**Large moving-bridge coordinate measuring machine**

**Who and why**
- Mould makers and contract measuring rooms check dies and frames too big for their present machines.
- The builder is a small machine and sheet-metal shop. It makes 20 a year.

**Performance**
- Measuring range 3,000 mm along, 1,500 mm across and 1,200 mm up.
- 300 mm/s on each axis.
- Workpieces to 4,000 kg, 1.6 m wide and 1 m high.
- Length error, tested to ISO 10360-2: 5 µm + L/250 (L in mm), at 20 ±1 °C.
- The bridge travels about 400 hours a year, with five years between mechanical overhauls.

**Site**
- Floor space 5.2 x 3.2 m, headroom 4.7 m.
- Table top 650 to 850 mm above the floor, for fork-lift loading.
- Machine mass under 23 t.
- Presses shake the floor nearby, and there is some dust.
- Shop air at 6 to 10 bar, 300 l/min.

**Must fit**
- Our controller cabinet: 48 V at 30 A, 24 V at 4 A and 5 V at 1 A, through two size 16 B connectors.
- Motorised probe head, 62 mm diameter: four M3 screws and two 4 mm dowels on a 40 mm circle. Head and probe weigh up to 4 kg.
- Customers' fixtures: M10 threads on a 400 x 200 mm grid.

**Safety and service**
- An emergency stop from full speed within 50 mm.
- The vertical axis must not drop when power or air fails.
- One technician changes a drive element in a day with hand tools.

**Cost and making**
- Build cost aim: €140,000.
- No money for patterns or moulds at this volume.
- We cannot finish large precision surfaces ourselves.
- The hall crane lifts 20 t.

# The design

**1. What decides the design**

The accuracy target asks for straight, frictionless slides and parts that follow temperature together. The rest must be cheap to make 20 times a year. Three cases size the structure: 4 t on one end of the table, an emergency stop of the bridge, and loss of air with the ram raised.

**2. One stone for table and guide**

The table is granite, bought lapped, because the shop cannot finish such surfaces. The foot is 1,100 mm long, so travel needs 3,000 + 1,100 + 2 x 70 mm of overtravel = 4,240 mm. With a 30 mm buffer at each end, the table is 4,300 mm long; it is 2,500 mm wide.

It is 550 mm thick and weighs 16.4 t (1.313 m² section x 4.3 m x 2,900 kg/m³). At 700 mm it would weigh 20.8 t and defeat the crane. With the top at 750 mm, 200 mm remains below for low air isolators on floor plates, which are to keep the presses' shaking from the stone; their natural frequency must still be checked against the frequencies at which the floor shakes.

The bridge's guide is cut into the table's edge: a 250 mm land between a groove and an undercut. A separate steel rail loses. It would need aligning, and it grows about twice as much as the stone.

**3. Air bearings, guided on one side only**

Rolling guides cost less, but bring friction and the rail's own waviness. Aerostatic pads float on the lapped stone at 5 bar.

Guiding both legs would fight temperature. A 1 K difference between beam and table moves the legs 14 µm apart (6 µm/m K x 2.28 m), more than the 8 µm film. So the drive leg is steered, and the support leg stands on one free pad.

On the land, two 180 mm pads lift the foot, two opposed pairs of 125 mm pads steer it, and two sprung 90 mm pads hold it down. They stand 960 mm apart.

The belt pulls beside the guide, up to 0.79 m from the bridge's centre of mass. At 1,500 N this yaws the foot with 1,180 N m, or 1,230 N a pad pair. The side springs are set to 2,000 N, so no pad lifts off.

**4. Beam and legs**

The beam is granite too, 280 x 310 x 2,400 mm. An aluminium one would be lighter, but grows 55 µm per kelvin against 14. Carriage and ram (about 172 kg) bend the stone by about 9 µm at mid-span (FL³/48EI over the 2.21 m between the bolted seats, E taken as 60 GPa). That repeats, so the error map can remove it.

The legs are welded from steel plate, since castings need patterns. They are stress-relieved before their seats are faced. Eight M16 bolts pass through the beam on 40 mm washers: 70 kN on 1,016 mm² presses the stone with 69 MPa.

**5. A ram that fits under the ceiling**

The granite ram is 100 mm square and 1,880 mm long: 1,200 mm of travel, 525 mm between its two sets of pads, and 155 mm for the pads' own reach, overtravel and clearance. Each rear pad is two bearings in one block, which stops the ram twisting.

A counterweight would double the ram's moving mass. A cylinder standing above the raised ram would need over 1.2 m more height, past the 4.7 m limit. So the cylinder lies inside the ram's 62 mm bore, and its rod hangs from the tower. At 4.1 bar on 1,143 mm² it lifts 469 N, the weight of the ram with its head and probe. A pilot-operated check valve on the tower's chain mast shuts this air in when the supply fails. A non-return valve in the balance regulator's inlet keeps the pads from drawing it off first.

The carriage is a dowelled box of 25 mm aluminium plates round the beam, with a second box round the ram.

**6. Belts move, scales measure**

Linear motors bring cost and heat; a screw over 3 m long whips. Steel-corded belts do the work, and scales on the stone measure each slide, so belt stretch does not enter the reading.

| Axis | Rated need | Drive |
|---|---|---|
| Y | 1,000 N x 0.3 m/s = 300 W | 400 W, 10:1 gear, 2.5:1 belt |
| X | 400 N, 120 W | 150 W, 20:1 |
| Z | 270 N, 81 W | 100 W, 20:1, with brake |

Y needs 25.5 N m at its pulley. The motor's 1.27 N m (400 W at 3,000 rev/min) x 25 gives 32 before losses. All three gears share one flange size and one motor pulley, which saves cost.

The Y pulleys overhang their bearing block on both sides, so both endless belts come off without drawing the shaft. Its first bearing carries 5,100 N. With a 14 kN rating that is 21 million turns, or about 3,000 hours of travel.

**7. Stopping and holding**

The bridge weighs about 1,360 kg. At 1,500 N it stops in 1,360 x 0.3² / (2 x 1,500) = 41 mm. X needs about 13 mm and Z about 4 mm. Buffers stand 70, 25 and 10 mm beyond the ranges. The Z brake holds 1 N m x 20 / 0.0191 m = 1,047 N at the belt, against 470 N if the air is lost.

**8. Air, cables and covers**

There are 83 jets of 0.2 mm, and each passes at most about 1.8 l/min, so 150 l/min in all. The rising ram takes 105 more. Three cable chains lead from the table through the drive leg to the carriage and the ram. Junction boards on table, beam and carriage gather the sensors into trunk cables.

Covers are folded sheet, as moulded ones need tools. Bellows close the guide and the beam's top and sides.

**Making**
- Granite: bought lapped, with fixing inserts. Table inserts are turned and glued in.
- Legs: laser-cut S235 plate and one folded channel, welded; only the seats are faced.
- Carriage, ram box and drive brackets: milled 6061 aluminium. Ground plate needs only edges, windows and holes.
- Pads: aluminium bodies, turned or milled, with bonded faces, hard anodised and lapped.
- Shafts, axles and idlers: turned, with running and bearing surfaces cut in one chucking where they must agree.
- Covers: laser-cut and folded steel or aluminium, powder-coated.
- Bought: motors, gears, belts, bearings, isolators, cylinder, scales, bellows, chains and probe head.

**Assembly and service**
1. Screw the base frame together, fit the isolators and lower the table on.
2. Make up the pads and fit them to the legs. Slide the drive leg on from the table's end, since its jaws reach under the land, and lower the support leg onto the stone. Braces hold both.
3. Crane the beam onto its dowels and bolt it down.
4. Build the carriage round the beam, set its pads, lower in the ram and cylinder, and add the tower head.
5. Fit drives, belts, stops, sensors and the guide's cable chain; then the drive leg's panels, head covers and cap, since the beam's chain tray is screwed on over the head covers; then the check valve, the other chains and the hoses. Balance the ram once it has air.
6. Fit the other covers and the bellows, then the probe head; map the errors and verify.

The base rails are screwed on, so an isolator can slide out once the table is propped.

The cylinder keeps its air when the supply is off. Before work on the ram, its belt or its hose, prop the ram and press the check valve's vent.

**Check against the brief**
- Ranges: met, 3,000 x 1,500 x 1,200 mm. With an 80 mm stylus the lowest 53 mm is lost to the table.
- Speed: not yet shown. 300 mm/s turns the Y motor at 2,813 rev/min and those of X and Z at 3,000. Their makers must confirm this under load at 48 V, or the gear ratios must change.
- 4,000 kg: to be tested. With the load on the front half, one isolator carries an estimated 80 of its 90 kN.
- Workpiece size: met. 1,865 mm is free between leg and guide housing, and 1,146 mm under the long stylus.
- Length error: to be tested, with the presses running nearby.
- Five years between overhauls: to be tested. The Y shaft's bearing allows 3,000 hours against 2,000, but the X and Z gear shafts carry 1,200 N of belt pull, which their makers' ratings must cover.
- Space: met, 4.68 x 2.89 x 4.24 m, with the bridge at its rear stop, where the carriage's tail reaches 80 mm past the guide housing. Table height: met, 750 mm.
- Machine mass: estimated at 20 t; to be weighed. Crane: met, 16.4 t.
- Air: 255 of 300 l/min calculated, without the isolators' levelling valves, whose draw must be added; to be tested.
- Cabinet: two 16 B sockets, and 15 + 5 + 5 = 25 of 30 A at 48 V with all motors at peak; the 24 V and 5 V loads are still to be added up. Probe head: met, four M3 screws and two 4 mm dowels on a 40 mm circle. Fixture grid: met, M10 inserts at 400 x 200 mm.
- Emergency stop: 41 mm calculated, without reaction time; to be tested. The 9 mm left allow 30 ms at full speed, so the delay before the drives brake must be worked out first.
- Ram held on loss of power or air: met, by the brake and the belt. A broken belt and lost air together would let it fall, so the check valve in the tower shuts the cylinder's air in when the supply fails, and without the belt the ram can only sink slowly; how slowly is to be tested. A broken belt and a burst hose between valve and cylinder would still let it fall. So could a burst between regulator and valve, since the manifold's air may hold the valve open. Against both, a hose-burst valve must go in at the rod's ball joint; it isn't in the model yet.
- One-day drive service: to be tested.
- Cost: not costed; suppliers' prices and shop hours must be summed against the €140,000 before release. Belts, welded legs, folded covers and shared gear sizes serve it.

Weak spots still open: in a hard stop of all axes one lift pad carries about 8.4 kN (weight 4.3, hold-down 1.1, bridge braking 2.1, carriage braking 0.3, overhang 0.6) of an estimated 9.3; a loaded pad must prove that figure, or the pad must grow. The beam's underside, with its scale, stays open to dust; it needs a wiper or a cover, neither of which is drawn.

design.py (build123d, millimetres) builds the pieces and their assembly, and ends with product, the parts list, where each made piece names the folder of its shop programs. Part 1 of 5:

FILE: design.py
"""Moving-bridge coordinate measuring machine: granite table, beam and ram on air bearings.

x runs along the table (axis Y of the machine), y across it (axis X), z up from the floor.
"""

import math
from collections import defaultdict, namedtuple
from functools import cache

from build123d import *


# ================================================================ sizes

# Axes, and where each link stands
Y_TRAVEL, X_TRAVEL, Z_TRAVEL = 3000, 1500, 1200  # measuring ranges
SWITCH_AT = 5  # the limit sensor trips so far beyond each end of a range
OVERTRAVEL = {"Y": 70, "X": 25, "Z": 10}  # to the buffer; from full speed the peak force stops the slides in 41, 13 and 4
BRIDGE_X = -595
CARRIAGE_Y, CARRIAGE_MID = 1230, 1195
RAM_X, RAM_Z, RAM_HIGH = 335, 1900, 2230  # ahead of the legs' centre; its lower end, and that end at the top of its range
RAM_LOW = RAM_HIGH - Z_TRAVEL

# Granite
TABLE_L, TABLE_W, TABLE_T, TABLE_Z = 4300, 2500, 550, 750
TABLE_END, UNDER_Z, ARRIS = TABLE_L / 2, TABLE_Z - TABLE_T, 2
GROOVE_Y, LAND_Y, FLANK_Y, LAND_T = 2130, 2250, 2390, 150  # guide cut into the table
GUIDE_Y = (LAND_Y + TABLE_W) / 2
BEAM_L, BEAM_REAR, BEAM_FRONT, BEAM_LOW, BEAM_TOP = 2400, -90, 190, 2405, 2715  # inside the bellows
BEAM_X, BEAM_Z = (BEAM_REAR + BEAM_FRONT) / 2, (BEAM_LOW + BEAM_TOP) / 2
BEAM_BOLT_X, BEAM_BOLT_Y, BEAM_BOLT_GRIP, BEAM_PIN_X = (-30, 110), ((60, 150), (2280, 2345)), 280, (-55, 40)
DOWEL_SLOT = 2  # beam and probe head come with a hole and a slot for each pair of dowels
BEAM_WASHER = (17, 40, 6)  # bore, outside, thickness: a bolt's 70 kN press the stone with 70 MPa
GLIDE_X, GLIDE_Y, GLIDE_W, GLIDE_H = (-60, 160), (5, 2240), 12, 8  # the bellows ride on them, clear of the pads' track
GLIDE_TAPE = 2  # its foam lets a rail grow along the stone
RAM_W, RAM_L, RAM_BORE, RAM_BOLT = 100, 1880, 62, 34
GRANITE = 2.9e-3  # grams a cubic millimetre
Insert = namedtuple("Insert", "d length m thread groove_w groove_deep")  # its grooves key the epoxy
TABLE_INSERT = Insert(24, 50, 10, 20, 3, 1)  # the epoxy holds 33 kN against a clamp's 20
LIFTING_INSERT = Insert(70, 240, 36, 60, 6, 3)  # it holds 460 kN, and the table may hang on two with 80 kN each
INSERT_X, INSERT_Y, LIFT_X, LIFT_Y = range(-1250, 2000, 400), range(500, 1901, 200), 1350, (600, 1800)
INSERT_SINK, GLUE_GAP = 0.2, 0.1  # below the lapped face, and round it

# Base frame, isolators and skirt
SKIRT_END, SKIRT_Y, SKIRT_LOW, SKIRT_TOP, SKIRT_SCREW_Z = 2045, (260, 2130), 25, 190, 45
SHEET, COVER_BEND, LIP, SEAM = 2, 6, 25, 1  # covers: thickness, inside radius, folded edge, gap between two
COVER_R = COVER_BEND + SHEET
FRAME_ANGLE, FRAME_WALL, FRAME_GAUGE, FRAME_SCREW_X = 50, 5, 30, 150  # the rails are low and screwed on, so that an isolator slides out
FLOOR_PLATE_W, FLOOR_PLATE_T = 560, 12
ISOLATOR_X, ISOLATOR_IN, ISOLATOR_D = 1200, 300, 480  # 4 t on the table's front half put 80 kN on one
ISOLATOR_BASE, ISOLATOR_FLANGE, ISOLATOR_BOLT = 490, 15, 210
LEVELLER_OUT, LEVELLER_W, LEVELLER_Z, TAP_OUT = ISOLATOR_D / 2 + 35, 40, 95, ISOLATOR_D / 2 + 12  # its valve, and the port of its chamber
FRAME_Y = (SKIRT_Y[0] + SHEET, SKIRT_Y[1] - SHEET)
FRAME_MID, FRAME_END = sum(SKIRT_Y) / 2, SKIRT_END - SHEET

# Guide housing
HOUSING_END, HOUSING_IN, HOUSING_OUT, HOUSING_LOW, HOUSING_TOP = 2300, 2100, 2700, 170, 955
HOUSING_HALF, WALL_FOOT, WALL_SCREWS, WALL_SLOT = (HOUSING_END - SHEET) / 2, 30, (-825, -275, 275, 825), 6
WALL_L, WALL_END_SCREW, WALL_END_Z, STRAP_W = 2 * (HOUSING_HALF - SEAM), 1132, ((790, 900), (230, 560, 880)), 64
TROUGH, LEDGE, LEDGE_Z = 163, 23, 915  # half the bellows' trough, and the ledge that they ride on
RIB_X = [x + step for x in (-HOUSING_HALF, HOUSING_HALF) for step in (-900, 0, 900)]
RIB_T, RIB_FLANGE, RIB_SCREW, RIB_POST = 3, 42, 26, 28
RIB_LOW, RIB_KNEE, RIB_TOP, TRAY_Z = 205, 400, 900, 258
Y_TRAY_L, Y_TRAY_Y, TRAY_H = 2100, (2540, 2668), 40
PANEL_X, PANEL_W, PANEL_Z, PANEL_H, PANEL_DEEP, PANEL_T = 1750, 380, 290, 110, 140, 4  # connectors
SOCKET_L, SOCKET_W, SOCKET_H, SOCKET_FLANGE, SOCKET_HOLES, SOCKET_PITCH = 86, 35, 28, 4, (103, 32), 170  # size 16 B
AIR_Y, AIR_Z, AIR_W, AIR_H, AIR_T, AIR_PORT_Z = 1840, 338, 410, 260, 5, 395  # air panel, in the open on the table's rear end
AIR_MODULE, AIR_UNIT_Y, VALVE_Y, PRESSURE_Y = 50, AIR_Y - 75, AIR_Y + 95, AIR_Y + 170

# Air bearings
# At 5 bar, with 3 microns of film left under its middle, a lift pad bears 9,300 N, a side pad 3,900, a guide pad 2,100, a ram pad 1,300 and a twin pad 1,500.
# They work at 5 to 16 microns. Each jet has a groove to itself, which rights the pad; the grooves hold under 6% of the film's air, so it does not hammer.
FILM = 0.008
PAD_T, LIFT_PAD_T, LIFT_PAD_D, SIDE_PAD_D, PAD_D, RAM_PAD_D = 30, 55, 180, 125, 90, 70
PAD_SIZE = {"Lift pad": (LIFT_PAD_D, LIFT_PAD_T), "Side pad": (SIDE_PAD_D, PAD_T), "Guide pad": (PAD_D, PAD_T), "Ram pad": (RAM_PAD_D, PAD_T), "Twin pad": (RAM_PAD_D, PAD_T)}
TWIN_L, TWIN_R, TWIN_PITCH, TWIN_ARC_R, TWIN_ARC, TWIN_CHANNEL_L, VENT_W, VENT_DEEP = 90, 10, 46, 11, 200, 64, 3, 1.5
POCKET_D, POCKET_DEEP, PAD_CHAMFER = 25.2, 17, 1
FACE_T, CHANNEL_W, CHANNEL_DEEP, FEED_D = 6, 5, 2, 3  # the face is bonded under the pad, and a channel in its back feeds the jets
JET_D, JET_BUSH_D, JET_L, JET_SINK, JET_PRESS, JET_ARC, JET_GROOVE = 0.2, 2, 3, 0.1, 0.02, 100, 0.07
LARGE_RING, LARGE_GROOVE = {"Lift pad": 68, "Side pad": 48}, 0.15  # the large pads' jets lie further out, and their long grooves are deeper
PORT_M, PORT_Z, PORT_THREAD, TEE_REACH, TEE_ARM = 5, 16, 6, 12, 11  # a tee clears the stone however it is turned
KEEPER_L, KEEPER_W, KEEPER_T, KEEPER_SLOT, KEEPER_SCREW = 44, 22, 1.5, 10.5, 17
SEAT_D, SEAT_T, SEAT_CONE, SEAT_VENT = 25, 7, 11, 3
Stack = namedtuple("Stack", "piece disc height")  # two disc springs in series, at the height to which the ball screw sets them
HEAVY_STACK = Stack("Disc spring stack", 1.5, 3.8)  # free 4.1: 1,100 N
SIDE_STACK = Stack("Side spring stack", 1.5, 3.55)  # free 4.1: 2,000 N, against 1,200 from the Y drive's greatest yaw moment
CARRIAGE_STACK = Stack("Carriage spring stack", 1.5, 3.6)  # free 4.1: 1,840 N, against the pitch of carriage and ram
LIGHT_STACK = Stack("Light spring stack", 0.9, 2.4)  # free 3.2: 700 N
STACK_BORE = 12.2
BALL_R, STUD_M, STUD_PITCH, STUD_NOSE, STUD_L, STUD_HEX, STUD_SOCKET = 6, 16, 1.5, 12, 48, 8, 8
NECK_D, NECK_Z = 9, (2.5, 10)  # the keeper's slot lies round the ball screw's neck
PLATE, PAD_GAP = 25, 35  # plates that carry the pads, and their distance from the stone
REACH = PAD_GAP + PLATE
SCALE_W, SCALE_T, SCALE_SPARE, READ_GAP = 8, 0.2, 20, 1
READ_L, READ_W, READ_H, READ_PITCH = 40, 16, 14, 28
SENSOR_L, SENSOR_W, SENSOR_H, SENSOR_HOLE_X, MANIFOLD_PITCH = 30, 14, 10, 8, 14

# Drive leg and foot
FOOT_PAD_X, SOLE_END, CHEEK_W, CHEEK_BOLT, CHEEK_PIN, HOLD_DOWN_Y, JAW_Y = 480, 550, 140, 48, 20, 2448, 2415
SOLE_Z, SIDE_PAD_Z, CHEEK_END = TABLE_Z + LIFT_PAD_T + PAD_GAP - PAD_T, TABLE_Z - 78, 35
SOLE_TOP, SOLE_Y, JAW_TOP = SOLE_Z + PLATE, (LAND_Y - REACH, TABLE_W + REACH), TABLE_Z - LAND_T - PAD_GAP
# Both legs are stress-relieved at 600 C after welding. Then the seats of cheeks and beam are faced, and left bare; the fixture holds each plate by screws beside them.
SEAT_CUT, SOLE_SEAT_X, LEG_SEAT_Y, POST_SEAT_X, FIXTURE_HOLE = 1, 400, 50, -95, 6.6
FIXTURE = {"Sole plate": [(x, y) for x in (-370, 370) for y in (-165, 165)], "Leg head": [(-160, 95), (160, 95)], "Post head": [(-125, 40), (-125, 195)]}
CHEEK_TOP = SOLE_Z + SEAT_CUT
Y_SCALE_Z = 744
LEG_LOW, LEG_NECK, LEG_TOP = 958, 2290, 2790
LEG_FOOT_X, LEG_NECK_X, LEG_TOP_X, LEG_BEVEL = 655, 310, 270, (50, 25)
LEG_SLOPE = (LEG_FOOT_X - LEG_NECK_X) / (LEG_NECK - LEG_LOW)
LEG_ANGLE = math.atan(LEG_SLOPE)
LEG_WALL, LEG_END_LOW, LEG_RIB_Z, WELD_LAND = 12, 1000, (1320, 1820), 12
LEG_HEAD = BEAM_LOW + SEAT_CUT - PLATE
LEG_WINDOWS = ((880, 360, 60), (1110, 420, 240), (1570, 300, 280), (2060, 180, 260))  # height, length, depth
LEG_PANEL_SCREW_Z, LEG_SPACER_Z, LEG_SPACER_Y = (1060, 1640, 2220), (1120, 2160), 60
DUCT_X, DUCT_Y, DUCT_L, DUCT_W = -130, 2350, 150, 60  # cable way through ribs and head plate
NOTCH_X, NOTCH_Z = 200, 2730  # where beam and belt pass the covers
SLOT_W, SLOT_H, LID_W, LID_H, LID_SCREW_Z = 120, 320, 170, 270, (40, 180)  # the cap lifts off its cables by a slot under a lid
SPACER_LONG, SPACER_SHORT, SPACER_BOARD = 100, 25, 10

# Support leg
POST_X, POST_Y, POST_LOW, POST_WALL, POST_BEND, POST_FLOOR_T, SUPPORT_PAD_Y = 150, (-15, 205), 758, 8, 12, 20, 100
POST_HOSE, POST_HOSE_D = (-110, 150), 32  # where the pad's hose goes down
WING_X, WING_BEVEL, WING_LAP, WING_SCREW_X = 250, 30, 100, 122
WING_LOW, WING_KNEE, WING_Y, WING_FOOT_Y = 762, 1345, (-24, -185, -165), 140  # y at foot, knee and top
WING_SCREW_Z, WING_PANEL_Z, WING_BROW = (1450, 1900, 2320), (860, 1250, 1500, 2680), 60

# Carriage frame
BOX_Y, BOX_BOLT_Y, BOX_PIN_Y, X_PAD_Y, X_PAD_Z = 180, (-160, -125, 125, 160), 142.5, 130, 90
BOX_REAR, BOX_FRONT, BOX_LOW, BOX_TOP = BEAM_REAR - REACH, BEAM_FRONT + REACH, BEAM_LOW - REACH, BEAM_TOP + REACH
BOX_L, BOX_R, X_SCALE_X = BOX_FRONT - BOX_REAR - 2 * PLATE, 15, 140
BOTTOM_PAD_X = -40  # behind the top pads, so that their springs take half of the ram's tipping moment
QUILL_LOW, QUILL_TOP, Z_PAD_Z, QUILL_Y = 2280, 2880, (2325, 2850), RAM_W / 2 + REACH  # the box round the ram
QUILL_FRONT, QUILL_BOLT_Z, QUILL_PIN_Z = RAM_X + QUILL_Y, (2302, 2510, 2610, 2858), (2400, 2750)
QUILL_SINK = 10  # the heads in the front plate lie flush, under the pads
Z_SCALE_X, Z_READ_Z = 42, 2600
BAR, TOWER_POST_X, TOWER_POST_LOW, TOWER_BOLT_Z = 30, (100, 385), 2680, (2710, 2790)
TOWER_POST_Y, HEAD_PLATE_Z, HEAD_PLATE_T = QUILL_Y + BAR / 2, 4160, 20
YOKE_T, YOKE_Y, YOKE_TAIL, YOKE_STEP, YOKE_TONGUE = 20, (-105, 90), 60, 173, (-60, 20)  # the plate on the ram's top
MAST_X, MAST_TOP, PROBE_WAY_X, PROBE_WAY_D = -95, 3560, -27, 10
CHECK_VALVE_Z = 3400  # on the mast's far side

# Carriage covers
SHELL_Y, SHELL_TOP_Y = BOX_Y + SPACER_SHORT + SHEET, 175
SHELL_REAR, SHELL_FRONT, SHELL_BEVEL = BOX_REAR - SPACER_LONG - SHEET, 505, (60, 40)
SHELL_LOW, SHELL_KNEE, SHELL_TOP = 2350, 2810, 3735
SHELL_BACK_LINE = ((45, 3662), (-5, 3605), (-45, 3470), (-130, SHELL_KNEE))
COLLAR_FRONT, COLLAR_TOP, COLLAR_PROUD, COLLAR_GAP = 300, 2795, 35, 4  # the raised frame round each bellows' end
KEY_HOLE = 11  # in that frame, over each screw of the shell
PLUG_AT, PLUG_D, PLUG_HOLE, PLUG_T = (-45, 2880), 45, 36, 3  # the black plug in the near shell
STRIPE = ((2385, 135), (SHELL_KNEE, 152), (3640, 112))  # height and half width of the front panel
STRIPE_LAP, STRIPE_SCREW_Z = 30, (2460, 2900, 3560)
PAN_Z, PAN_REAR, PAN_FRONT, PAN_Y, RAM_CLEAR = BOX_LOW - SPACER_LONG - SHEET, -215, 480, 160, 4
TOWER_Y, TOWER_REAR, TOWER_FRONT, TOWER_BEVEL, TOWER_ROOF = QUILL_Y + BAR + SHEET, -155, 430, 25, (4150, 4235)
TOWER_HEM = ((120, 3400), (120, 2900), (60, SHELL_KNEE + SHEET))  # lower edge inside the shell
TOWER_FRONT_LOW, TOWER_SCREW_Z = 3560, ((3150, 3950), (3620, 3950))
TAIL_END, TAIL_Y, TAIL_LOW, TAIL_TOP, TAIL_T = -810, 175, 3000, 3170, 3
TAIL_BAR_H, TAIL_BAR_T, TAIL_SCREW_X = 70, 15, (-750, -220)
TAIL_FLOOR = TAIL_LOW + TAIL_T

# Bellows and cable chains
BELLOWS_X, BELLOWS_LOW, BELLOWS_TOP, PLEAT_SIDE, PLEAT_TOP, PLEATS, CLOTH = 225, 2370, 2755, 20, 29, 48, 1
Chain = namedtuple("Chain", "width height span pitch")  # span: over both runs
Y_CHAIN, X_CHAIN, Z_CHAIN = Chain(76, 44, 300, 56), Chain(66, 36, 500, 56), Chain(30, 20, 140, 30)
CHAIN_WALL, CHAIN_TAB, CHAIN_SPARE = 1.5, 20, 20
Y_CHAIN_Y, Y_CHAIN_END, X_CHAIN_X, Z_CHAIN_Y = 2621, 40, -425, -30
X_TRAY_X, X_TRAY_Y, X_TRAY_W, X_TRAY_Z = -395, (1090, 2525), 160, TAIL_LOW - X_CHAIN.span - SHEET
CAP_EXIT_Z = X_TRAY_Z + 80  # where the cables leave the cap
ARM_T, ARM_Z, ARM_H, ARM_BOLT_X, DRIVER_T, DRIVER_W = 10, 2330, 60, (-140, -70), 4, 120

# Drives
# Each belt is tensioned to its drive's peak force or more: 1,500 N a run (Y), 600 N (X and Z) and 450 N (the reduction belt).
Key = namedtuple("Key", "width height shaft hub length")  # DIN 6885 A, and the depth of its ways
SHAFT_KEY, MOTOR_KEY = Key(8, 7, 4, 3.3, 32), Key(5, 5, 3, 2.3, 25)
Pulley = namedtuple("Pulley", "teeth pitch d width bore hub_d hub_l key")
Y_PULLEY = Pulley(16, 10, 49.1, 54, 25, 42, 12.5, SHAFT_KEY)  # AT10
Y_WHEEL = Pulley(60, 5, 94.3, 27, 25, 45, 15, SHAFT_KEY)  # AT5, as is the next
MOTOR_PULLEY = Pulley(24, 5, 37, 27, 16, 28, 3, MOTOR_KEY)
PULLEY_RIM = 1.5
Belt = namedtuple("Belt", "width back")
Y_BELT, SMALL_BELT = Belt(50, 2), Belt(25, 1.5)
GEAR_D, GEAR_PILOT, GEAR_CIRCLE, GEAR_SCREW, GEAR_JOURNAL = 70, 52, 62, 5, 20  # round planetary gear of size 070
GEAR_SHOULDER, GEAR_SHAFT_END, END_WASHER = 8, 36, (5.5, 22, 3)  # from its flange; a screw in the shaft's end clamps the pulley to the shoulder
BELT_AT = GEAR_SHOULDER + MOTOR_PULLEY.hub_l + PULLEY_RIM + MOTOR_PULLEY.width / 2
Motor = namedtuple("Motor", "gear_l d length")
Y_MOTOR, X_MOTOR, Z_MOTOR, ENCODER_L = Motor(70, 80, 150), Motor(80, 57, 115), Motor(80, 57, 125), 25
ANGLE_T = 10
Bracket = namedtuple("Bracket", "piece length foot cheek axis seat screw bolts slot")  # seat: the thickness under its screws' heads
Y_BRACKET = Bracket("Y motor bracket", 150, 60, 100, 65, ANGLE_T, 25, [(s * 56, -26) for s in (-1, 1)], 10)
MOTOR_BLOCK = Bracket("Motor block", 120, 40, 75, 37, 45, 60, [(s * 49, -10) for s in (-1, 1)], 0)
MOTOR_BLOCK_GAP = 76  # between its ears
MOTOR_PLATE_X, MOTOR_PLATE_H, MOTOR_PLATE_T, MOTOR_PLATE_BOLT_X, MOTOR_PLATE_BOLT_Z = (-160, 30), 140, 20, (-50, 10), 45  # on the beam's end
Bearing = namedtuple("Bearing", "name bore d width")
SHAFT_BEARING, BIG_BEARING, SMALL_BEARING = Bearing("Shaft", 25, 52, 15), Bearing("Big", 20, 42, 12), Bearing("Small", 17, 30, 7)  # 6205, 6004, 6903
Idler = namedtuple("Idler", "bearing d width lip base_d base_l screw offset")
BIG_IDLER = Idler(BIG_BEARING, Y_PULLEY.d, 60, 3, 42, 8, 12, 0)
SMALL_IDLER = Idler(SMALL_BEARING, MOTOR_PULLEY.d, 31, 2, 32, 7, 8, 3)
ECCENTRIC_FLATS, TAKE_UP, TAKE_UP_W, TAKE_UP_Z, AXLE_WASHER = 27, 12, 20, 20, (13, 40, 8)  # the Y idler's axle slides in a slot
IDLER_RIM, IDLER_RIM_H, END_PLAY, SEAT_PLAY, PRESS, LEAD_IN = 2, 3, 0.2, 0.02, 0.01, 0.5
Y_BELT_Y, Y_BELT_Z, Y_CENTRES = 2150, 850, 253.4  # the centres suit a belt AT5-720
BLOCK_T, BLOCK_R, BLOCK_TAIL, BLOCK_KNEE, BLOCK_LOW, BLOCK_BOLT_Z, BLOCK_BOLT_IN = 80, 38, 45, 590, 475, (500, 560), 14
COLLAR_D, SHAFT_GAP, BLOCK_LIP, BLOCK_BORE, STUB_L = 31, 7, 2.5, 45, BLOCK_T - 2  # the gap lies between a bearing and its pulley
RETAINER_D, RETAINER_T, RETAINER_CIRCLE, SHAFT_SEATS = 2 * BLOCK_R, 3, 64, (BLOCK_LIP, BLOCK_T - SHAFT_BEARING.width)
Y_SHAFT_X, BLOCK_Y = TABLE_END + Y_BRACKET.axis, Y_BELT_Y + Y_PULLEY.width / 2 + PULLEY_RIM + SHAFT_GAP - BLOCK_LIP
Y_WHEEL_Y = BLOCK_Y + BLOCK_T + SHAFT_GAP + Y_WHEEL.hub_l + PULLEY_RIM + Y_WHEEL.width / 2
IDLER_BLOCK_Y = Y_BELT_Y + BIG_IDLER.width / 2 + BIG_IDLER.base_l
SHAFT_SPACER = (SHAFT_BEARING.bore + 0.2, COLLAR_D, SHAFT_GAP)  # bore, outside, length
SHAFT_ENDS = (Y_BELT_Y - Y_PULLEY.width / 2 - PULLEY_RIM - Y_PULLEY.hub_l - BLOCK_Y, Y_WHEEL_Y + Y_WHEEL.width / 2 + PULLEY_RIM - BLOCK_Y)
KEY_Z = (Y_BELT_Y - BLOCK_Y - 8, Y_WHEEL_Y - BLOCK_Y - 8)
Clamp = namedtuple("Clamp", "length width t pitch screw along across")
BIG_CLAMP, SMALL_CLAMP = Clamp(90, 75, 10, 10, 6, 60, 62), Clamp(40, 45, 6, 5, 4, 20, 35)
Y_GRIP_L, Y_GRIP_T, Y_GRIP_LAP, Y_GRIP_BOLT_X, Y_GRIP_BOLT_Y = 100, 30, 55, 35, (15, 40)  # the Y clamp block reaches under the sole's edge
X_BELT_X, Z_BELT_X, Z_BELT_Y, Z_IDLER_Z = -176, 150, 70, 4140
X_GRIP_L, Z_GRIP_L, CLAMP_BLOCK_W, CLAMP_BLOCK_T, CLAMP_BOLT = 60, 44, 52, 25, 16
IDLER_SEAT = SMALL_IDLER.width / 2 + SMALL_IDLER.base_l  # from the belt's middle to the axle's foot
X_STOP_L, X_STOP_W, X_STOP_H, X_STOP_BOLT, X_BUFFER_Z = 140, 40, BEAM_REAR - X_BELT_X - IDLER_SEAT, 54, 28
LUG_W, LUG_T, LUG_LOW = 44, 20, 12
Buffer = namedtuple("Buffer", "d length thread stud")
BIG_BUFFER, SMALL_BUFFER, Z_BUFFER_X = Buffer(50, 30, 10, 16), Buffer(25, 20, 6, 12), 300
Y_STOP_Y, Y_STOP_W, Y_STOP_Z, Y_STOP_BOLT_Z = 2455, 90, (620, 855), (645, 705)  # the last resort, should the braking fail
SWITCH_L, SWITCH_W, SWITCH_T, SWITCH_PITCH = 32, 20, 11, 24
CYLINDER_D, CYLINDER_BORE, CYLINDER_L, CYLINDER_NOSE, ROD_D, PISTON_Z, PISTON_L = 45, 40, 1300, 24, 12, 2850, 25  # 4.1 bar carry the ram
JOINT_D, JOINT_FLANGE, JOINT_BOLT, JOINT_DROP = 28, 8, 24, 10
BOARD_L, BOARD_W, BOARD_T, BOARD_R, BOARD_EDGE, BOARD_HOLE = 110, 76, 1.6, 3, 5, 3.2
BOARD_PORTS = {"trunk": (0, -27), "read head 1": (-26, -8), "read head 2": (21, -8),
               "limit 1": (-36, 30), "limit 2": (-18, 30), "pressure": (0, 30), "valve": (17, 30), "temperature": (35, 30)}

# Probe head, rack and reference sphere
ADAPTER_T, ADAPTER_L, ADAPTER_POCKET, HEAD_D, HEAD_CIRCLE, HEAD_L = 20, 45, (54, 31), 62, 40, 52
ADAPTER_SPIGOT, SPIGOT_PLAY = 4, 0.05  # it centres the adapter in the ram's bore
PIVOT_Z, KNUCKLE_W = -131, 27
PROBE_D, EXTENSION_L, PROBE_L, MODULE_L, STYLUS, LONG_STYLUS = 13, 50, 19, 19, (10, 4), (80, 6)  # a stylus: length and ball
MODULE_D, MODULE_COLLAR, MODULE_NECK_D, MODULE_NECK_L = 16, 4, 9.6, 6
MOUNT_R, MOUNT_BALL, MOUNT_GAP = 4.5, 2, 0.3  # a magnet draws the module's three V grooves onto the probe's three balls
PROBE_Z = PIVOT_Z - HEAD_D / 2 - EXTENSION_L
TIP_Z = PROBE_Z - PROBE_L - MOUNT_GAP - MODULE_L - STYLUS[0]
RACK_X, RACK_Y, RACK_FOOT_D, RACK_FOOT_RIM, RACK_FOOT_H, RACK_POST_D, RACK_POST_L = (750, 1150), 500, 115, 20, 90, 40, 450
RAIL_L, RAIL_W, RAIL_H, RAIL_BEVEL, RAIL_Z = 550, 40, 62, 8, TABLE_Z + RACK_FOOT_H + RACK_POST_L
PORT_L, PORT_EDGES, PORT_T, PORT_X, PORT_Y = 240, (-15, 55), 4, (-90, -30, 30, 90), 36
PORT_SLOT, PORT_FLARE, PORT_SEAT_D, PORT_SEAT_DEEP = 10, 4, 16.5, 1  # a module's collar drops into the seat
SPHERE_AT, SPHERE_D, SPHERE_STEM, SPHERE_POST_D, SPHERE_POST_L, SPHERE_TAPER = (-850, 1300), 25, 40, 36, 155, 35
PENDANT_AT, PENDANT = (1850, 955), (200, 130, 45)

# Fasteners: pitch and clearance hole by size
PITCH = {2: 0.4, 3: 0.5, 4: 0.7, 5: 0.8, 6: 1, 8: 1.25, 10: 1.5, 12: 1.75, 16: 2, 36: 4}
CLEAR = {3: 3.4, 4: 4.5, 5: 5.5, 6: 6.6, 8: 9, 10: 11, 12: 13.5, 16: 17.5}
CAP_HEAD = {3: 5.5, 4: 7, 5: 8.5, 6: 10, 8: 13, 10: 16, 12: 18, 16: 24}
HEX_KEY = {3: 2.5, 4: 3, 5: 4, 6: 5, 8: 6, 10: 8, 12: 10, 16: 14}
WASHER = {8: (8.4, 16, 1.6), 12: (13, 24, 2.5)}
CLINCH = {3: (4.2, 6.3, 1.5), 4: (5.4, 7.9, 2)}  # shank, body and height of a self-clinching nut
DRILL_POINT = 0.3  # of a 118 degree drill, in diameters

EX, EY, EZ = Vector(1, 0, 0), Vector(0, 1, 0), Vector(0, 0, 1)
SIDES = (-1, 1)


def between(rows, at):
    """The value at a place along straight lines through rows of (place, value)."""
    (a, u), (b, v) = next((pair for pair in zip(rows, rows[1:]) if at <= pair[1][0]), rows[-2:])
    return u + (v - u) * (at - a) / (b - a)


def leg_x(z):
    """Half the length of the drive leg's cover at a height."""
    return LEG_FOOT_X - LEG_SLOPE * (z - LEG_LOW)


def core_x(z):
    """Half the length of the steel box under it."""
    return leg_x(z) - (SPACER_LONG + SHEET) / math.cos(LEG_ANGLE)


def wing_y(z):
    """The outer face of the support leg's cover at a height."""
    return between(list(zip((WING_LOW, WING_KNEE, LEG_TOP), WING_Y)), z)


def shell_y(z):
    """Half the width of the carriage's shell at a height."""
    return between([(SHELL_LOW, SHELL_Y), (SHELL_KNEE, SHELL_Y), (SHELL_TOP, SHELL_TOP_Y)], z)


def ring_d(bearing):
    """The outside of a ball bearing's inner ring."""
    return round(bearing.bore + 0.32 * (bearing.d - bearing.bore), 1)


def roof_z(x):
    """The tower's roof, which falls to the rear."""
    return between(list(zip((TOWER_REAR, TOWER_FRONT), TOWER_ROOF)), x)


def jet_ring(piece):
    """How far a pad's jets lie from its middle."""
    return LARGE_RING.get(piece, round(PAD_SIZE[piece][0] / 3))


def groove_deep(piece):
    return LARGE_GROOVE if piece in LARGE_RING else JET_GROOVE


Arc = namedtuple("Arc", "x y r middle span")


def air_grooves(piece):
    """The arcs in a pad's face. A twin pad has two under each of its balls."""
    if piece == "Twin pad":
        return [Arc(s * (jet_ring(piece) - TWIN_ARC_R), e * TWIN_PITCH / 2, TWIN_ARC_R, 90 - 90 * s, TWIN_ARC) for s in SIDES for e in SIDES]
    return [Arc(0, 0, jet_ring(piece), middle, JET_ARC) for middle in (0, 120, 240)]


def jet_places(piece):
    return [Pos(arc.x, arc.y) * Rot(0, 0, arc.middle) * Pos(arc.r, 0) for arc in air_grooves(piece)]


def loop_at(moving, nearest):
    """The middle of a cable chain's bend, from its fixed mouth; the chain is just long enough for its carrier's nearest place."""
    return (moving + nearest) / 2 - CHAIN_SPARE


# ================================================================ where each copy and each screw goes

BRIDGE = Location((BRIDGE_X, 0, 0))
CARRIAGE = BRIDGE * Location((0, CARRIAGE_Y, 0))
RAM = CARRIAGE * Location((RAM_X, 0, RAM_Z))
FRAME = {
    **dict.fromkeys(("base", "Y shaft", "Y pinion", "Y idler"), Location()),
    **dict.fromkeys(("bridge", "X pulley", "X idler"), BRIDGE),
    **dict.fromkeys(("carriage", "Z pulley", "Z idler"), CARRIAGE),
    **dict.fromkeys(("ram", "head swivel", "head knuckle"), RAM),
}
Screw = namedtuple("Screw", "copy place d pitch length grip sink slot clinched")
Pad = namedtuple("Pad", "face jets back tee stacks seats balls keepers screws nuts")
PLACES, BODIES, SCREWS, PADS, THREADS, REAMED = (defaultdict(list) for _ in range(6))
JOINS, CHAIN_ENDS = [], {}


def at(point, z=EZ, x=None):
    return Plane(origin=point, x_dir=x, z_dir=z).location


def put(piece, body, *places):
    """Copies of a piece on a body, at places in that body's frame. Gives their names."""
    names = []
    for place in places or [Location()]:
        PLACES[piece].append(FRAME[body] * (place if isinstance(place, Location) else Location(place)))
        names.append(f"{piece}-{len(PLACES[piece])}")
    BODIES[body] += names
    return names


def place_of(copy):
    piece, _, number = copy.rpartition("-")
    return PLACES[piece][int(number) - 1]


def threaded(use, piece, body, d, length, places, grip=0, pitch=None, sink=0, slot=0, clinched=False):
    """Parts with a male thread. Each place is where it bears; the thread points to -z and enters its hole after grip."""
    names = put(piece, body, *places)
    SCREWS[use] += [Screw(copy, place_of(copy), d, pitch or PITCH[d], length, grip, sink, slot, clinched) for copy in names]
    return names


def dowels(use, body, d, length, plate, places, slot=0):
    """Pins that are pressed into a plate, flush with each place, and locate what lies behind it. They count as screws without a pitch.

    With a slot, only the first pin enters a round hole; the next enters a slot along x.
    """
    for k, copy in enumerate(put(f"Dowel {d}x{length}", body, *(place * Pos(0, 0, -length) for place in places))):
        SCREWS[use].append(Screw(copy, place_of(copy) * Pos(0, 0, length), d, 0, length, 0, 0, slot if k else 0, False))
        JOINS.append([copy, plate, "press"])


def caps(use, body, d, length, grip, places, **more):
    threaded(use, f"Cap screw M{d}x{length}", body, d, length, places, grip, **more)


def buttons(use, body, places, d=5, length=10, grip=SHEET, **more):
    return threaded(use, f"Button screw M{d}x{length}", body, d, length, places, grip, **more)


def clinch_nuts(body, sheet, places, depth, piece="Clinch nut"):
    """Nuts that are pressed into the far face of a sheet, so deep under each place."""
    for nut in put(piece, body, *(place * Location((0, 0, -depth), (180, 0, 0)) for place in places)):
        JOINS.append([nut, sheet, "press"])


def clinched(use, body, sheet, places, grip=SHEET, t=SHEET, **more):
    """Button screws through a panel, into nuts in the sheet behind it."""
    buttons(use, body, places, 4, 8, grip, clinched=True, **more)
    clinch_nuts(body, sheet, places, grip + t)


def spacers(use, body, length, places):
    """Hexagon spacers M5 and the screws that hold a cover on them."""
    threaded(f"{use} spacers", f"Spacer M5x{length}", body, 5, 8, places)
    buttons(use, body, [place * Pos(0, 0, length + SHEET) for place in places])


def grid(place, xs, ys, z=0):
    return [place * Pos(x, y, z) for x in xs for y in ys]


def both(size):
    return (-size, size)


def air_pad(use, piece, body, point, normal, port, stack=None):
    """A pad on the stone, with its face, jets and tee, and for each socket the disc springs, seat, ball screw, keeper and lock nut."""
    (d, t), stone = PAD_SIZE[piece], at(point, normal, port)
    film, sockets = stone * Pos(0, 0, FILM), both(TWIN_PITCH / 2) if piece == "Twin pad" else [0]
    floor = t - POCKET_DEEP
    seat = floor + (stack.height if stack else 0)
    (face,), (back,) = put(f"{piece} face", body, film), put(piece, body, film)
    jets = put("Air jet", body, *(film * jet * Pos(0, 0, JET_SINK) for jet in jet_places(piece)))
    tee, = put("Air elbow" if use == "support pad" else "Air tee", body, film * at((d / 2, 0, PORT_Z), EX, EY))
    JOINS.extend([[face, back, "glue"], *([jet, face, "press"] for jet in jets)])
    PADS[use].append(Pad(
        face, jets, back, tee,
        put(stack.piece, body, *grid(film, [0], sockets, floor)) if stack else [],
        put("Ball seat", body, *grid(film, [0], sockets, seat)),
        put("Ball screw", body, *grid(film, [0], sockets, seat + SEAT_T - SEAT_CONE / 2 + BALL_R * math.sqrt(2))),
        put("Ball keeper", body, *grid(film, [0], sockets, t)),
        buttons(f"{piece} keepers", body, grid(film, both(KEEPER_SCREW), sockets, t + KEEPER_T), 3, 6, KEEPER_T),
        threaded(use, "Lock nut", body, STUD_M, PLATE, grid(stone, [0], sockets, t - PAD_T + REACH), pitch=STUD_PITCH)))


def read_head(use, body, stone):
    """An optical head on its riser, which is shimmed to the gap and drawn up to the plate by two screws; z leaves the stone and x is the travel."""
    put("Read head", body, stone * Pos(0, 0, READ_GAP))
    put("Head riser", body, stone * Pos(0, 0, READ_GAP + READ_H))
    caps(use, body, 4, 50, REACH - READ_GAP - READ_H, grid(stone, both(READ_PITCH / 2), [0], REACH))


def limit_switch(use, body, place):
    """It looks along z, and trips when the edge of a moving plate comes before its middle."""
    put("Limit switch", body, place)
    caps(use, body, 3, 16, SWITCH_T, grid(place, both(SWITCH_PITCH / 2), [0], SWITCH_T))


def temperature_sensor(use, body, place):
    put("Temperature sensor", body, place)
    caps(use, body, 4, 16, SENSOR_H, [place * Pos(SENSOR_HOLE_X, 0, SENSOR_H)])


def junction_board(use, body, place, sheet=None):
    corners = grid(place, both(BOARD_L / 2 - BOARD_EDGE), both(BOARD_W / 2 - BOARD_EDGE))
    put("Junction board", body, place * Pos(0, 0, SPACER_BOARD))
    threaded(f"{use} spacers", f"Spacer M3x{SPACER_BOARD}", body, 3, 6, corners, clinched=bool(sheet))
    if sheet:
        clinch_nuts(body, sheet, corners, TAIL_T, "Small clinch nut")
    caps(use, body, 3, 6, BOARD_T, [corner * Pos(0, 0, SPACER_BOARD + BOARD_T) for corner in corners])


def flanged(piece, use, body, place, pitch, sheet=None):
    """A bought air part that two screws hold by its 4 mm foot."""
    heads = grid(place, both(pitch / 2), [0], 4)
    put(piece, body, place)
    caps(use, body, 4, 10 if sheet else 8, 4, heads, clinched=bool(sheet))
    if sheet:
        clinch_nuts(body, sheet, heads, 4 + TAIL_T)


def pulley(piece, body, size, place):
    """A keyed pulley, whose hub lies toward -z, and the set screw that holds it along its shaft."""
    put(piece, body, place)
    hub = -size.width / 2 - PULLEY_RIM - size.hub_l / 2
    threaded(piece, "Set screw M4x6", body, 4, 6, [place * at((0, size.bore / 2 + 6, hub), EY)])


def gear_motor(axis, body, turning, bracket, place):
    """A motor on its bracket, and its pulley: the flange lies on z = 0 and the bracket's foot toward -y."""
    put(f"{axis} motor", body, place)
    put(f"{axis} motor shaft", turning, place)
    put(bracket.piece, body, place)
    caps(f"{axis} motor", body, GEAR_SCREW, 16, ANGLE_T, [place * Rot(0, 0, a) * Pos(GEAR_CIRCLE / 2, 0, ANGLE_T) for a in range(0, 360, 90)])
    feet, grip = [place * at((x, -bracket.axis, z), EY, EX) for x, z in bracket.bolts], bracket.seat
    if bracket.slot:  # washers bridge the slots
        put("Washer M8", body, *(foot * Pos(0, 0, grip) for foot in feet))
        grip += WASHER[8][2]
    caps(f"{axis} bracket", body, 8, bracket.screw, grip, [foot * Pos(0, 0, grip) for foot in feet], slot=bracket.slot)
    washer = BELT_AT + MOTOR_PULLEY.width / 2 + PULLEY_RIM
    put("Motor pulley", turning, place * Pos(0, 0, BELT_AT))
    put("End washer", turning, place * Pos(0, 0, washer))
    caps(f"{axis} shaft end", turning, 5, 16, washer + END_WASHER[2] - GEAR_SHAFT_END, [place * Pos(0, 0, washer + END_WASHER[2])])


def bearing(size, still, turning, place, outer_turns):
    inner, outer = (still, turning) if outer_turns else (turning, still)
    return put(f"{size.name} bearing inner ring", inner, place) + put(f"{size.name} bearing outer ring", outer, place)


def idler(axis, body, size, length, foot):
    """A drum on two bearings. The small ones' axles are eccentric: turned to tension the belt, and clamped by the screw that runs through them."""
    name, turning, width = size.bearing.name, f"{axis} idler", size.bearing.width
    drum = foot * Pos(0, 0, size.base_l)
    put("Small eccentric" if size.offset else "Idler axle", body, foot)
    wheel, = put(f"{name} idler", turning, drum)
    put(f"{name} bearing spacer", turning, drum * Pos(0, 0, size.lip + width))
    for z in (size.lip, size.width - width):
        JOINS.append([bearing(size.bearing, body, turning, drum * Pos(0, 0, z), True)[1], wheel, "press"])
    top = size.base_l + size.width + END_PLAY
    put(f"Washer M{size.screw}", body, foot * Pos(size.offset, 0, top))
    top += WASHER[size.screw][2]
    caps(turning, body, size.screw, length, top if size.offset else WASHER[size.screw][2], [foot * Pos(size.offset, 0, top)])


def clamp_plate(use, piece, body, size, length, place):
    """The toothed plate inside a belt's loop: z leaves the belt's toothed side and x runs along it."""
    put(piece, body, place)
    caps(use, body, size.screw, length, size.t, grid(place, both(size.along / 2), both(size.across / 2), size.t))


def chain(axis, body, carrier, size, place, moving, nearest, sheets=(None, None)):
    """A cable chain: its fixed mouth is the origin, its bend lies toward -x, its moving mouth at x = moving. On thin sheet it is screwed into clinch nuts."""
    CHAIN_ENDS[axis] = moving, nearest - OVERTRAVEL[axis]
    put(f"{axis} chain", body, place)
    top = FRAME[carrier].inverse() * FRAME[body] * place * at((moving, 0, size.span), -EZ, EX)
    for end, on, mouth, sheet, t in zip(("foot", "head"), (body, carrier), (place, top), sheets, (SHEET, TAIL_T)):
        heads = grid(mouth, [CHAIN_TAB / 2], both(size.width / 2 - 7), CHAIN_WALL)
        buttons(f"{axis} chain {end}", on, heads, 4, 8, CHAIN_WALL, clinched=bool(sheet))
        if sheet:
            clinch_nuts(on, sheet, heads, CHAIN_WALL + t)


# ---------------------------------------------------------------- base

# Three valves level the table: the rear near isolator has none, and shares the air of the rear far one. The valves lie just behind the skirts.
FRAME_SIDES = [at((0, y, FLOOR_PLATE_T), EZ, way) for y, way in zip(FRAME_Y, (EX, -EX))]  # y points inward
CROSS_RAIL_L = FRAME_Y[1] - FRAME_Y[0] - 2 * (FRAME_WALL + 7)
put("Long rail", "base", *FRAME_SIDES)
put("Cross rail", "base", *(at((s * FRAME_END, FRAME_MID, FLOOR_PLATE_T + FRAME_WALL), EZ, s * EY) for s in SIDES))
STANDS = [side * Pos(x, 0) for side in FRAME_SIDES for x in both(ISOLATOR_X)]
put("Slave isolator", "base", STANDS[0] * Pos(0, ISOLATOR_IN))
put("Air isolator", "base", *(stand * Pos(0, ISOLATOR_IN) for stand in STANDS[1:]))
for side in FRAME_SIDES:
    caps("cross rails", "base", 6, 10, FRAME_WALL, grid(side, both(FRAME_END - FRAME_GAUGE), [FRAME_GAUGE], 2 * FRAME_WALL))
for stand in STANDS:
    put("Floor plate", "base", stand * Pos(0, FLOOR_PLATE_W / 2, -FLOOR_PLATE_T))
    caps("isolators", "base", 10, 25, ISOLATOR_FLANGE, grid(stand, both(ISOLATOR_BOLT), [ISOLATOR_IN - ISOLATOR_BOLT], ISOLATOR_FLANGE))
    caps("long rails", "base", 8, 16, FRAME_WALL, grid(stand, both(FRAME_SCREW_X), [FRAME_GAUGE], FRAME_WALL))
SIDE_SKIRT_L, END_SKIRT_L = SKIRT_END - SEAM, FRAME_Y[1] - FRAME_Y[0] - SEAM
side_skirts = [at((x, y, 0), EZ, way) for y, way in zip(SKIRT_Y, (EX, -EX)) for x in both(SKIRT_END / 2)]
end_skirts = [at((s * SKIRT_END, FRAME_MID, 0), EZ, s * EY) for s in SIDES]
put("Side skirt", "base", *side_skirts)
put("End skirt", "base", *end_skirts)
buttons("skirts", "base", [skirt * at((x, 0, SKIRT_SCREW_Z), -EY, EX) for skirt in side_skirts + end_skirts for x in (-820, 0, 820)], 4, 8, slot=WALL_SLOT)

put("Table", "base", (0, 0, TABLE_Z))
put("Table insert", "base", *((x, y, TABLE_Z - INSERT_SINK - TABLE_INSERT.length) for x in INSERT_X for y in INSERT_Y))
put("Lifting insert", "base", *((x, y, TABLE_Z - INSERT_SINK - LIFTING_INSERT.length) for x in both(LIFT_X) for y in LIFT_Y))
put("Y scale", "base", at((FOOT_PAD_X, TABLE_W, Y_SCALE_Z), EY, EX))
temperature_sensor("table sensor", "base", at((PANEL_X - 480, FLANK_Y, RIB_KNEE), EY, -EX))
Y_SWITCH_X, Y_SWITCH_Z = Y_TRAVEL / 2 + SWITCH_AT + FOOT_PAD_X + CHEEK_W / 2, JAW_TOP - PLATE / 2  # they see the hold-down jaws
for s in SIDES:
    limit_switch("Y switches", "base", at((s * Y_SWITCH_X, FLANK_Y, Y_SWITCH_Z), EY, s * EX))
    put("Y stop", "base", at((s * TABLE_END, Y_STOP_Y, Y_STOP_Z[0]), s * EX, s * EY))
    caps("Y stops", "base", 12, 45, PLATE, [at((s * (TABLE_END + PLATE), Y_STOP_Y, z), s * EX) for z in Y_STOP_BOLT_Z])
    threaded("Y buffers", "Big buffer", "base", BIG_BUFFER.thread, BIG_BUFFER.stud, [at((s * TABLE_END, Y_STOP_Y, SOLE_Z + PLATE / 2), -s * EX)])

# Guide housing, chain tray, connectors and air panel
RIBS = put("Housing rib", "base", *((x, FLANK_Y, RIB_LOW) for x in RIB_X))
caps("ribs", "base", 8, 20, RIB_T, [at((x, FLANK_Y + RIB_T, z), EY) for x in RIB_X for z in (RIB_LOW + 35, RIB_KNEE - 30)])
put("Y chain tray", "base", *((x, Y_TRAY_Y[0], TRAY_Z) for x in both(Y_TRAY_L / 2 + SEAM)))
put("Inner wall", "base", *((x, HOUSING_IN, TABLE_Z) for x in both(HOUSING_HALF)))
buttons("inner walls", "base", [at((x + dx, HOUSING_IN - WALL_FOOT + 11, TABLE_Z + SHEET), EZ, EX) for x in both(HOUSING_HALF) for dx in WALL_SCREWS], slot=WALL_SLOT)
put("Outer wall", "base", *((x, HOUSING_OUT, TABLE_Z) for x in both(HOUSING_HALF)))
for rib, x in zip(RIBS, RIB_X):
    clinched("Y trays", "base", rib, [at((x, Y_TRAY_Y[0] + 22, TRAY_Z + SHEET), EZ, EX)], t=RIB_T, slot=WALL_SLOT)
    clinched("outer walls", "base", rib, [at((x, HOUSING_OUT, z), EY, EX) for z in (TRAY_Z + 80, RIB_TOP - 40)], t=RIB_T, slot=WALL_SLOT)
for s, name in zip(SIDES, ("Rear end cap", "Front end cap")):
    cap, = put(name, "base", (s * HOUSING_END, HOUSING_IN, TABLE_Z))
    for strap, y, way, heights in zip(("Inner strap", "Outer strap"), (HOUSING_IN, HOUSING_OUT), (-EY, EY), WALL_END_Z):
        for use, sheet, x in (("end caps", cap, HOUSING_HALF + WALL_END_SCREW), (strap.lower(), f"{strap}-1", HOUSING_HALF - WALL_END_SCREW)):
            clinched(use, "base", sheet, [at((s * x, y, z), way) for z in heights])
put("Inner strap", "base", at((0, HOUSING_IN + SHEET, WALL_END_Z[0][0]), EY, -EX))
put("Outer strap", "base", at((0, HOUSING_OUT - SHEET, WALL_END_Z[1][0]), -EY, EX))
put("Rear Y bellows", "base", (-HOUSING_END + SHEET, GUIDE_Y, LEDGE_Z))
put("Front Y bellows", "base", (BRIDGE_X + LEG_FOOT_X, GUIDE_Y, LEDGE_Z))
chain("Y", "base", "bridge", Y_CHAIN, Pos(Y_CHAIN_END, Y_CHAIN_Y, TRAY_Z + SHEET), BRIDGE_X - Y_CHAIN_END, -Y_TRAVEL / 2 - Y_CHAIN_END, ("Y chain tray-2", None))

put("Connector panel", "base", (PANEL_X, FLANK_Y, PANEL_Z))
caps("connector panel", "base", 8, 20, PANEL_T, [at((PANEL_X + x, FLANK_Y + PANEL_T, PANEL_Z + z), EY) for x in both(PANEL_W / 2 - 25) for z in [PANEL_H - 25]])
SOCKET_Y = FLANK_Y + PANEL_DEEP - 45
for s, name in zip(SIDES, ("Motor socket", "Signal socket")):
    socket = at((PANEL_X + s * SOCKET_PITCH / 2, SOCKET_Y, PANEL_Z), -EZ, EX)
    put(name, "base", socket)
    caps("sockets", "base", 4, 8, SOCKET_FLANGE, grid(socket, both(SOCKET_HOLES[0] / 2), both(SOCKET_HOLES[1] / 2), SOCKET_FLANGE))
put("Air coupling", "base", (PANEL_X, SOCKET_Y, PANEL_Z))
COUPLING_NUT = put("Lock nut", "base", (PANEL_X, SOCKET_Y, PANEL_Z + PANEL_T))
junction_board("base board", "base", at((PANEL_X - 300, FLANK_Y, RIB_KNEE), EY, -EX))

put("Air panel", "base", at((-TABLE_END, AIR_Y, AIR_Z), -EX, -EY))
caps("air panel", "base", 8, 20, AIR_T, [at((-TABLE_END - AIR_T, AIR_Y + y, AIR_Z + z), -EX) for y in both(AIR_W / 2 - 25) for z in both(AIR_H / 2 - 35)])
for name, y, pitch in (("Air service unit", AIR_UNIT_Y, 4 * AIR_MODULE + 20), ("Solenoid valve", VALVE_Y, 60), ("Pressure switch", PRESSURE_Y, 44)):
    flanged(name, "air parts", "base", at((-TABLE_END - AIR_T, y, AIR_PORT_Z), -EX, -EY), pitch)

# Y drive: motor, reduction belt, shaft and main belt at the rear, idler at the front
SHAFT = at((-Y_SHAFT_X, BLOCK_Y, Y_BELT_Z), EY, EX)
Y_MOTOR_Z = Y_BELT_Z - Y_CENTRES
put("Drive block", "base", SHAFT)
put("Idler block", "base", at((Y_SHAFT_X, IDLER_BLOCK_Y + BLOCK_T, Y_BELT_Z), -EY, -EX))
for s, near in zip(SIDES, (BLOCK_Y, IDLER_BLOCK_Y)):
    caps("Y blocks", "base", 10, 65, BLOCK_TAIL, [at((s * (TABLE_END + BLOCK_TAIL), near + y, z), s * EX) for y in (BLOCK_BOLT_IN, BLOCK_T - BLOCK_BOLT_IN) for z in BLOCK_BOLT_Z])
put("Drive shaft", "Y shaft", SHAFT)
put("Shaft key", "Y shaft", *(SHAFT * at((SHAFT_BEARING.bore / 2 - SHAFT_KEY.shaft, 0, z), EX, EZ) for z in KEY_Z))
for z in SHAFT_SEATS:
    JOINS.append([bearing(SHAFT_BEARING, "base", "Y shaft", SHAFT * Pos(0, 0, z), False)[0], "Drive shaft-1", "press"])
put("Bearing retainer", "base", SHAFT * Pos(0, 0, BLOCK_T))
caps("retainer", "base", 4, 10, RETAINER_T, [SHAFT * Rot(0, 0, a) * Pos(RETAINER_CIRCLE / 2, 0, BLOCK_T + RETAINER_T) for a in range(45, 360, 90)])
put("Shaft spacer", "Y shaft", *(SHAFT * Pos(0, 0, z) for z in (BLOCK_LIP - SHAFT_GAP, BLOCK_T)))
pulley("Y pulley", "Y shaft", Y_PULLEY, at((-Y_SHAFT_X, Y_BELT_Y, Y_BELT_Z), EY, EX))
pulley("Y wheel", "Y shaft", Y_WHEEL, at((-Y_SHAFT_X, Y_WHEEL_Y, Y_BELT_Z), EY, EX))
gear_motor("Y", "base", "Y pinion", Y_BRACKET, at((-Y_SHAFT_X, Y_WHEEL_Y + BELT_AT, Y_MOTOR_Z), -EY, EZ))
put("Reduction belt", "base", at((-Y_SHAFT_X, Y_WHEEL_Y, Y_BELT_Z), EY, -EZ))
AXLE = at((Y_SHAFT_X, IDLER_BLOCK_Y, Y_BELT_Z), -EY, EX)
idler("Y", "base", BIG_IDLER, 20, AXLE)
caps("take-up", "base", 8, 45, BLOCK_R - TAKE_UP_W / 2, [AXLE * at((BLOCK_R, 0, -TAKE_UP_Z), EX)])
put("Axle washer", "base", AXLE * at((0, 0, -BLOCK_T), -EZ))
caps("axle clamp", "base", 12, 30, BLOCK_T - STUB_L + AXLE_WASHER[2], [AXLE * at((0, 0, -BLOCK_T - AXLE_WASHER[2]), -EZ)])
put("Y belt", "base", at((-Y_SHAFT_X, Y_BELT_Y, Y_BELT_Z), EY, EX))

# On the table
RACK_MID = sum(RACK_X) / 2
put("Rack foot", "base", *((x, RACK_Y, TABLE_Z) for x in RACK_X))
put("Rack post", "base", *((x, RACK_Y, TABLE_Z + RACK_FOOT_H) for x in RACK_X))
put("Stud M10x30", "base", *((x, y, TABLE_Z + 15) for x, y in [(x, RACK_Y) for x in RACK_X] + [SPHERE_AT]))
put("Stud M10x30", "base", *((x, RACK_Y, TABLE_Z + RACK_FOOT_H + 15) for x in RACK_X))
put("Rack rail", "base", (RACK_MID, RACK_Y, RAIL_Z))
caps("rail", "base", 8, 80, RAIL_H, [at((x, RACK_Y, RAIL_Z + RAIL_H)) for x in RACK_X])
put("Port comb", "base", (RACK_MID, RACK_Y, RAIL_Z - PORT_T))
caps("comb", "base", 5, 16, PORT_T, [at((RACK_MID + x, RACK_Y, RAIL_Z - PORT_T), -EZ) for x in both(60)])

STORED = [Pos(RACK_MID + x, RACK_Y + PORT_Y, RAIL_Z - PORT_SEAT_DEEP + MODULE_COLLAR) for x in PORT_X[:3]]  # the fourth port is for the module in use
STORED_MODULES = put("Probe module", "base", *STORED)
put("Long stylus", "base", *(port * Pos(0, 0, -MODULE_L) for port in STORED))
put("Sphere post", "base", (*SPHERE_AT, TABLE_Z))
put("Reference sphere", "base", (*SPHERE_AT, TABLE_Z + SPHERE_POST_L))
put("Pendant", "base", (*PENDANT_AT, TABLE_Z))
put("Stop button", "base", (PENDANT_AT[0] + 60, PENDANT_AT[1] + 30, TABLE_Z + PENDANT[2]))

# ---------------------------------------------------------------- bridge

put("Sole plate", "bridge", (0, GUIDE_Y, SOLE_Z))
put("Leg side", "bridge", *(at((0, y, SOLE_TOP), -EY, EX) for y in (LAND_Y + LEG_WALL, TABLE_W)))
LEG_OUT = {s: Vector(s * math.cos(LEG_ANGLE), 0, math.sin(LEG_ANGLE)) for s in SIDES}
put("Leg end", "bridge", *(at((s * core_x(LEG_END_LOW), GUIDE_Y, LEG_END_LOW), LEG_OUT[s], s * EY) for s in SIDES))
put("Lower leg rib", "bridge", (0, GUIDE_Y, LEG_RIB_Z[0]))
put("Upper leg rib", "bridge", (0, GUIDE_Y, LEG_RIB_Z[1]))
put("Leg head", "bridge", (0, GUIDE_Y, LEG_HEAD))
CHEEK_Y = (SOLE_Y[0] + PLATE / 2, SOLE_Y[1] - PLATE / 2)
for s in SIDES:
    x = s * FOOT_PAD_X
    put("Inner cheek", "bridge", at((x, SOLE_Y[0], CHEEK_TOP), EY, -EX))
    put("Outer cheek", "bridge", at((x, SOLE_Y[1] - PLATE, CHEEK_TOP), EY, -EX))
    jaw, = put("Hold-down jaw", "bridge", (x, SOLE_Y[1], JAW_TOP - PLATE))
    under_jaw = at((x, CHEEK_Y[1], JAW_TOP - PLATE), -EZ, EX)
    caps("cheeks", "bridge", 12, 45, PLATE - SEAT_CUT, grid(Pos(x, 0, SOLE_TOP), both(CHEEK_BOLT), CHEEK_Y))
    dowels("cheek pins", "bridge", 8, 40, "Sole plate-1", grid(Pos(x, 0, SOLE_TOP), both(CHEEK_PIN), CHEEK_Y))
    caps("jaws", "bridge", 12, 45, PLATE, grid(under_jaw, both(CHEEK_BOLT), [0]))
    dowels("jaw pins", "bridge", 8, 40, jaw, grid(under_jaw, both(CHEEK_PIN), [0]))
    air_pad("lift pads", "Lift pad", "bridge", (x, GUIDE_Y, TABLE_Z), EZ, -s * EX)
    air_pad("inner pads", "Side pad", "bridge", (x, LAND_Y, SIDE_PAD_Z), -EY, -s * EX)
    air_pad("outer pads", "Side pad", "bridge", (x, TABLE_W, SIDE_PAD_Z), EY, -s * EX, SIDE_STACK)
    air_pad("hold-down pads", "Guide pad", "bridge", (x, HOLD_DOWN_Y, TABLE_Z - LAND_T), -EZ, -s * EX, HEAVY_STACK)
read_head("Y read head", "bridge", at((FOOT_PAD_X, TABLE_W, Y_SCALE_Z), EY, EX))
FOOT_MANIFOLD = Pos(0, GUIDE_Y - 40, SOLE_TOP)
flanged("Air manifold", "foot manifold", "bridge", FOOT_MANIFOLD, 100)

# The belt is clamped solid to the foot; its long free runs leave the bridge free across the travel
Y_RUN_Z = Y_BELT_Z - Y_PULLEY.d / 2
put("Y clamp block", "bridge", (0, Y_BELT_Y, Y_RUN_Z))
caps("Y clamp block", "bridge", 8, 45, PLATE, grid(Pos(0, SOLE_Y[0], SOLE_TOP), both(Y_GRIP_BOLT_X), Y_GRIP_BOLT_Y))
clamp_plate("Y clamp", "Big clamp plate", "bridge", BIG_CLAMP, 20, Pos(0, Y_BELT_Y, Y_RUN_Z))
Y_DRIVER_Z = TRAY_Z + SHEET + Y_CHAIN.span
put("Chain driver", "bridge", (CHAIN_TAB - DRIVER_W / 2 + 10, SOLE_Y[1], Y_DRIVER_Z))
caps("chain driver", "bridge", 8, 20, DRIVER_T, [at((CHAIN_TAB - DRIVER_W / 2 + 10 + x, SOLE_Y[1] + DRIVER_T, SOLE_Z + PLATE / 2), EY) for x in both(40)])

put("Post channel", "bridge", (0, POST_Y[1], POST_LOW))
put("Post back", "bridge", at((0, POST_Y[0] + POST_WALL, POST_LOW), -EY, EX))
put("Post floor", "bridge", (0, SUPPORT_PAD_Y, SOLE_TOP - POST_FLOOR_T))
put("Post head", "bridge", (0, POST_Y[0], LEG_HEAD))
air_pad("support pad", "Lift pad", "bridge", (0, SUPPORT_PAD_Y, TABLE_Z), EZ, -EX)

put("Beam", "bridge", (BEAM_X, 0, BEAM_Z))
BEAM_SINK = BEAM_TOP - BEAM_LOW - BEAM_BOLT_GRIP + BEAM_WASHER[2]
for head, rows in zip(("Post head-1", "Leg head-1"), BEAM_BOLT_Y):
    put("Beam washer", "bridge", *grid(Location(), BEAM_BOLT_X, rows, BEAM_TOP - BEAM_SINK))
    caps("beam bolts", "bridge", 16, 300, BEAM_BOLT_GRIP, grid(Location(), BEAM_BOLT_X, rows, BEAM_LOW + BEAM_BOLT_GRIP))
    dowels("beam pins", "bridge", 12, 40, head, [at((x, sum(rows) / 2, LEG_HEAD), -EZ, EX) for x in BEAM_PIN_X], DOWEL_SLOT)
put("Glide tape", "bridge", *((x, GLIDE_Y[0], BEAM_TOP) for x in GLIDE_X))
put("Glide rail", "bridge", *((x, GLIDE_Y[0], BEAM_TOP + GLIDE_TAPE) for x in GLIDE_X))
put("X scale", "bridge", at((X_SCALE_X, CARRIAGE_MID, BEAM_LOW), -EZ, EY))
temperature_sensor("beam sensor", "bridge", Pos(BEAM_FRONT - 30, BEAM_L - 75, BEAM_TOP))
junction_board("beam board", "bridge", at((40, BEAM_L - 75, BEAM_TOP), EZ, EY))
X_REACH = X_TRAVEL / 2 + BOX_Y
X_STOP_FACE = X_REACH + OVERTRAVEL["X"] + SMALL_BUFFER.length
X_SWITCH_Z = (BEAM_Z, BEAM_Z + X_PAD_Z)  # each clear of the pads at its end of the carriage
for s, z in zip(SIDES, X_SWITCH_Z):
    stop = at((BEAM_REAR, CARRIAGE_MID + s * (X_STOP_FACE + X_STOP_W / 2), BEAM_Z), -EX, -s * EZ)
    put("X stop", "bridge", stop)
    caps("X stops", "bridge", 8, 80, X_STOP_H, grid(stop, both(X_STOP_BOLT), [0], X_STOP_H))
    threaded("X buffers", "Small buffer", "bridge", *SMALL_BUFFER[2:], [at((BOX_REAR + PLATE / 2, CARRIAGE_MID + s * X_STOP_FACE, BEAM_Z - s * X_BUFFER_Z), -s * EY)])
    limit_switch("X switches", "bridge", at((BEAM_REAR, CARRIAGE_MID + s * (X_REACH + SWITCH_AT), z), -EX, EZ))  # it sees the rear plate
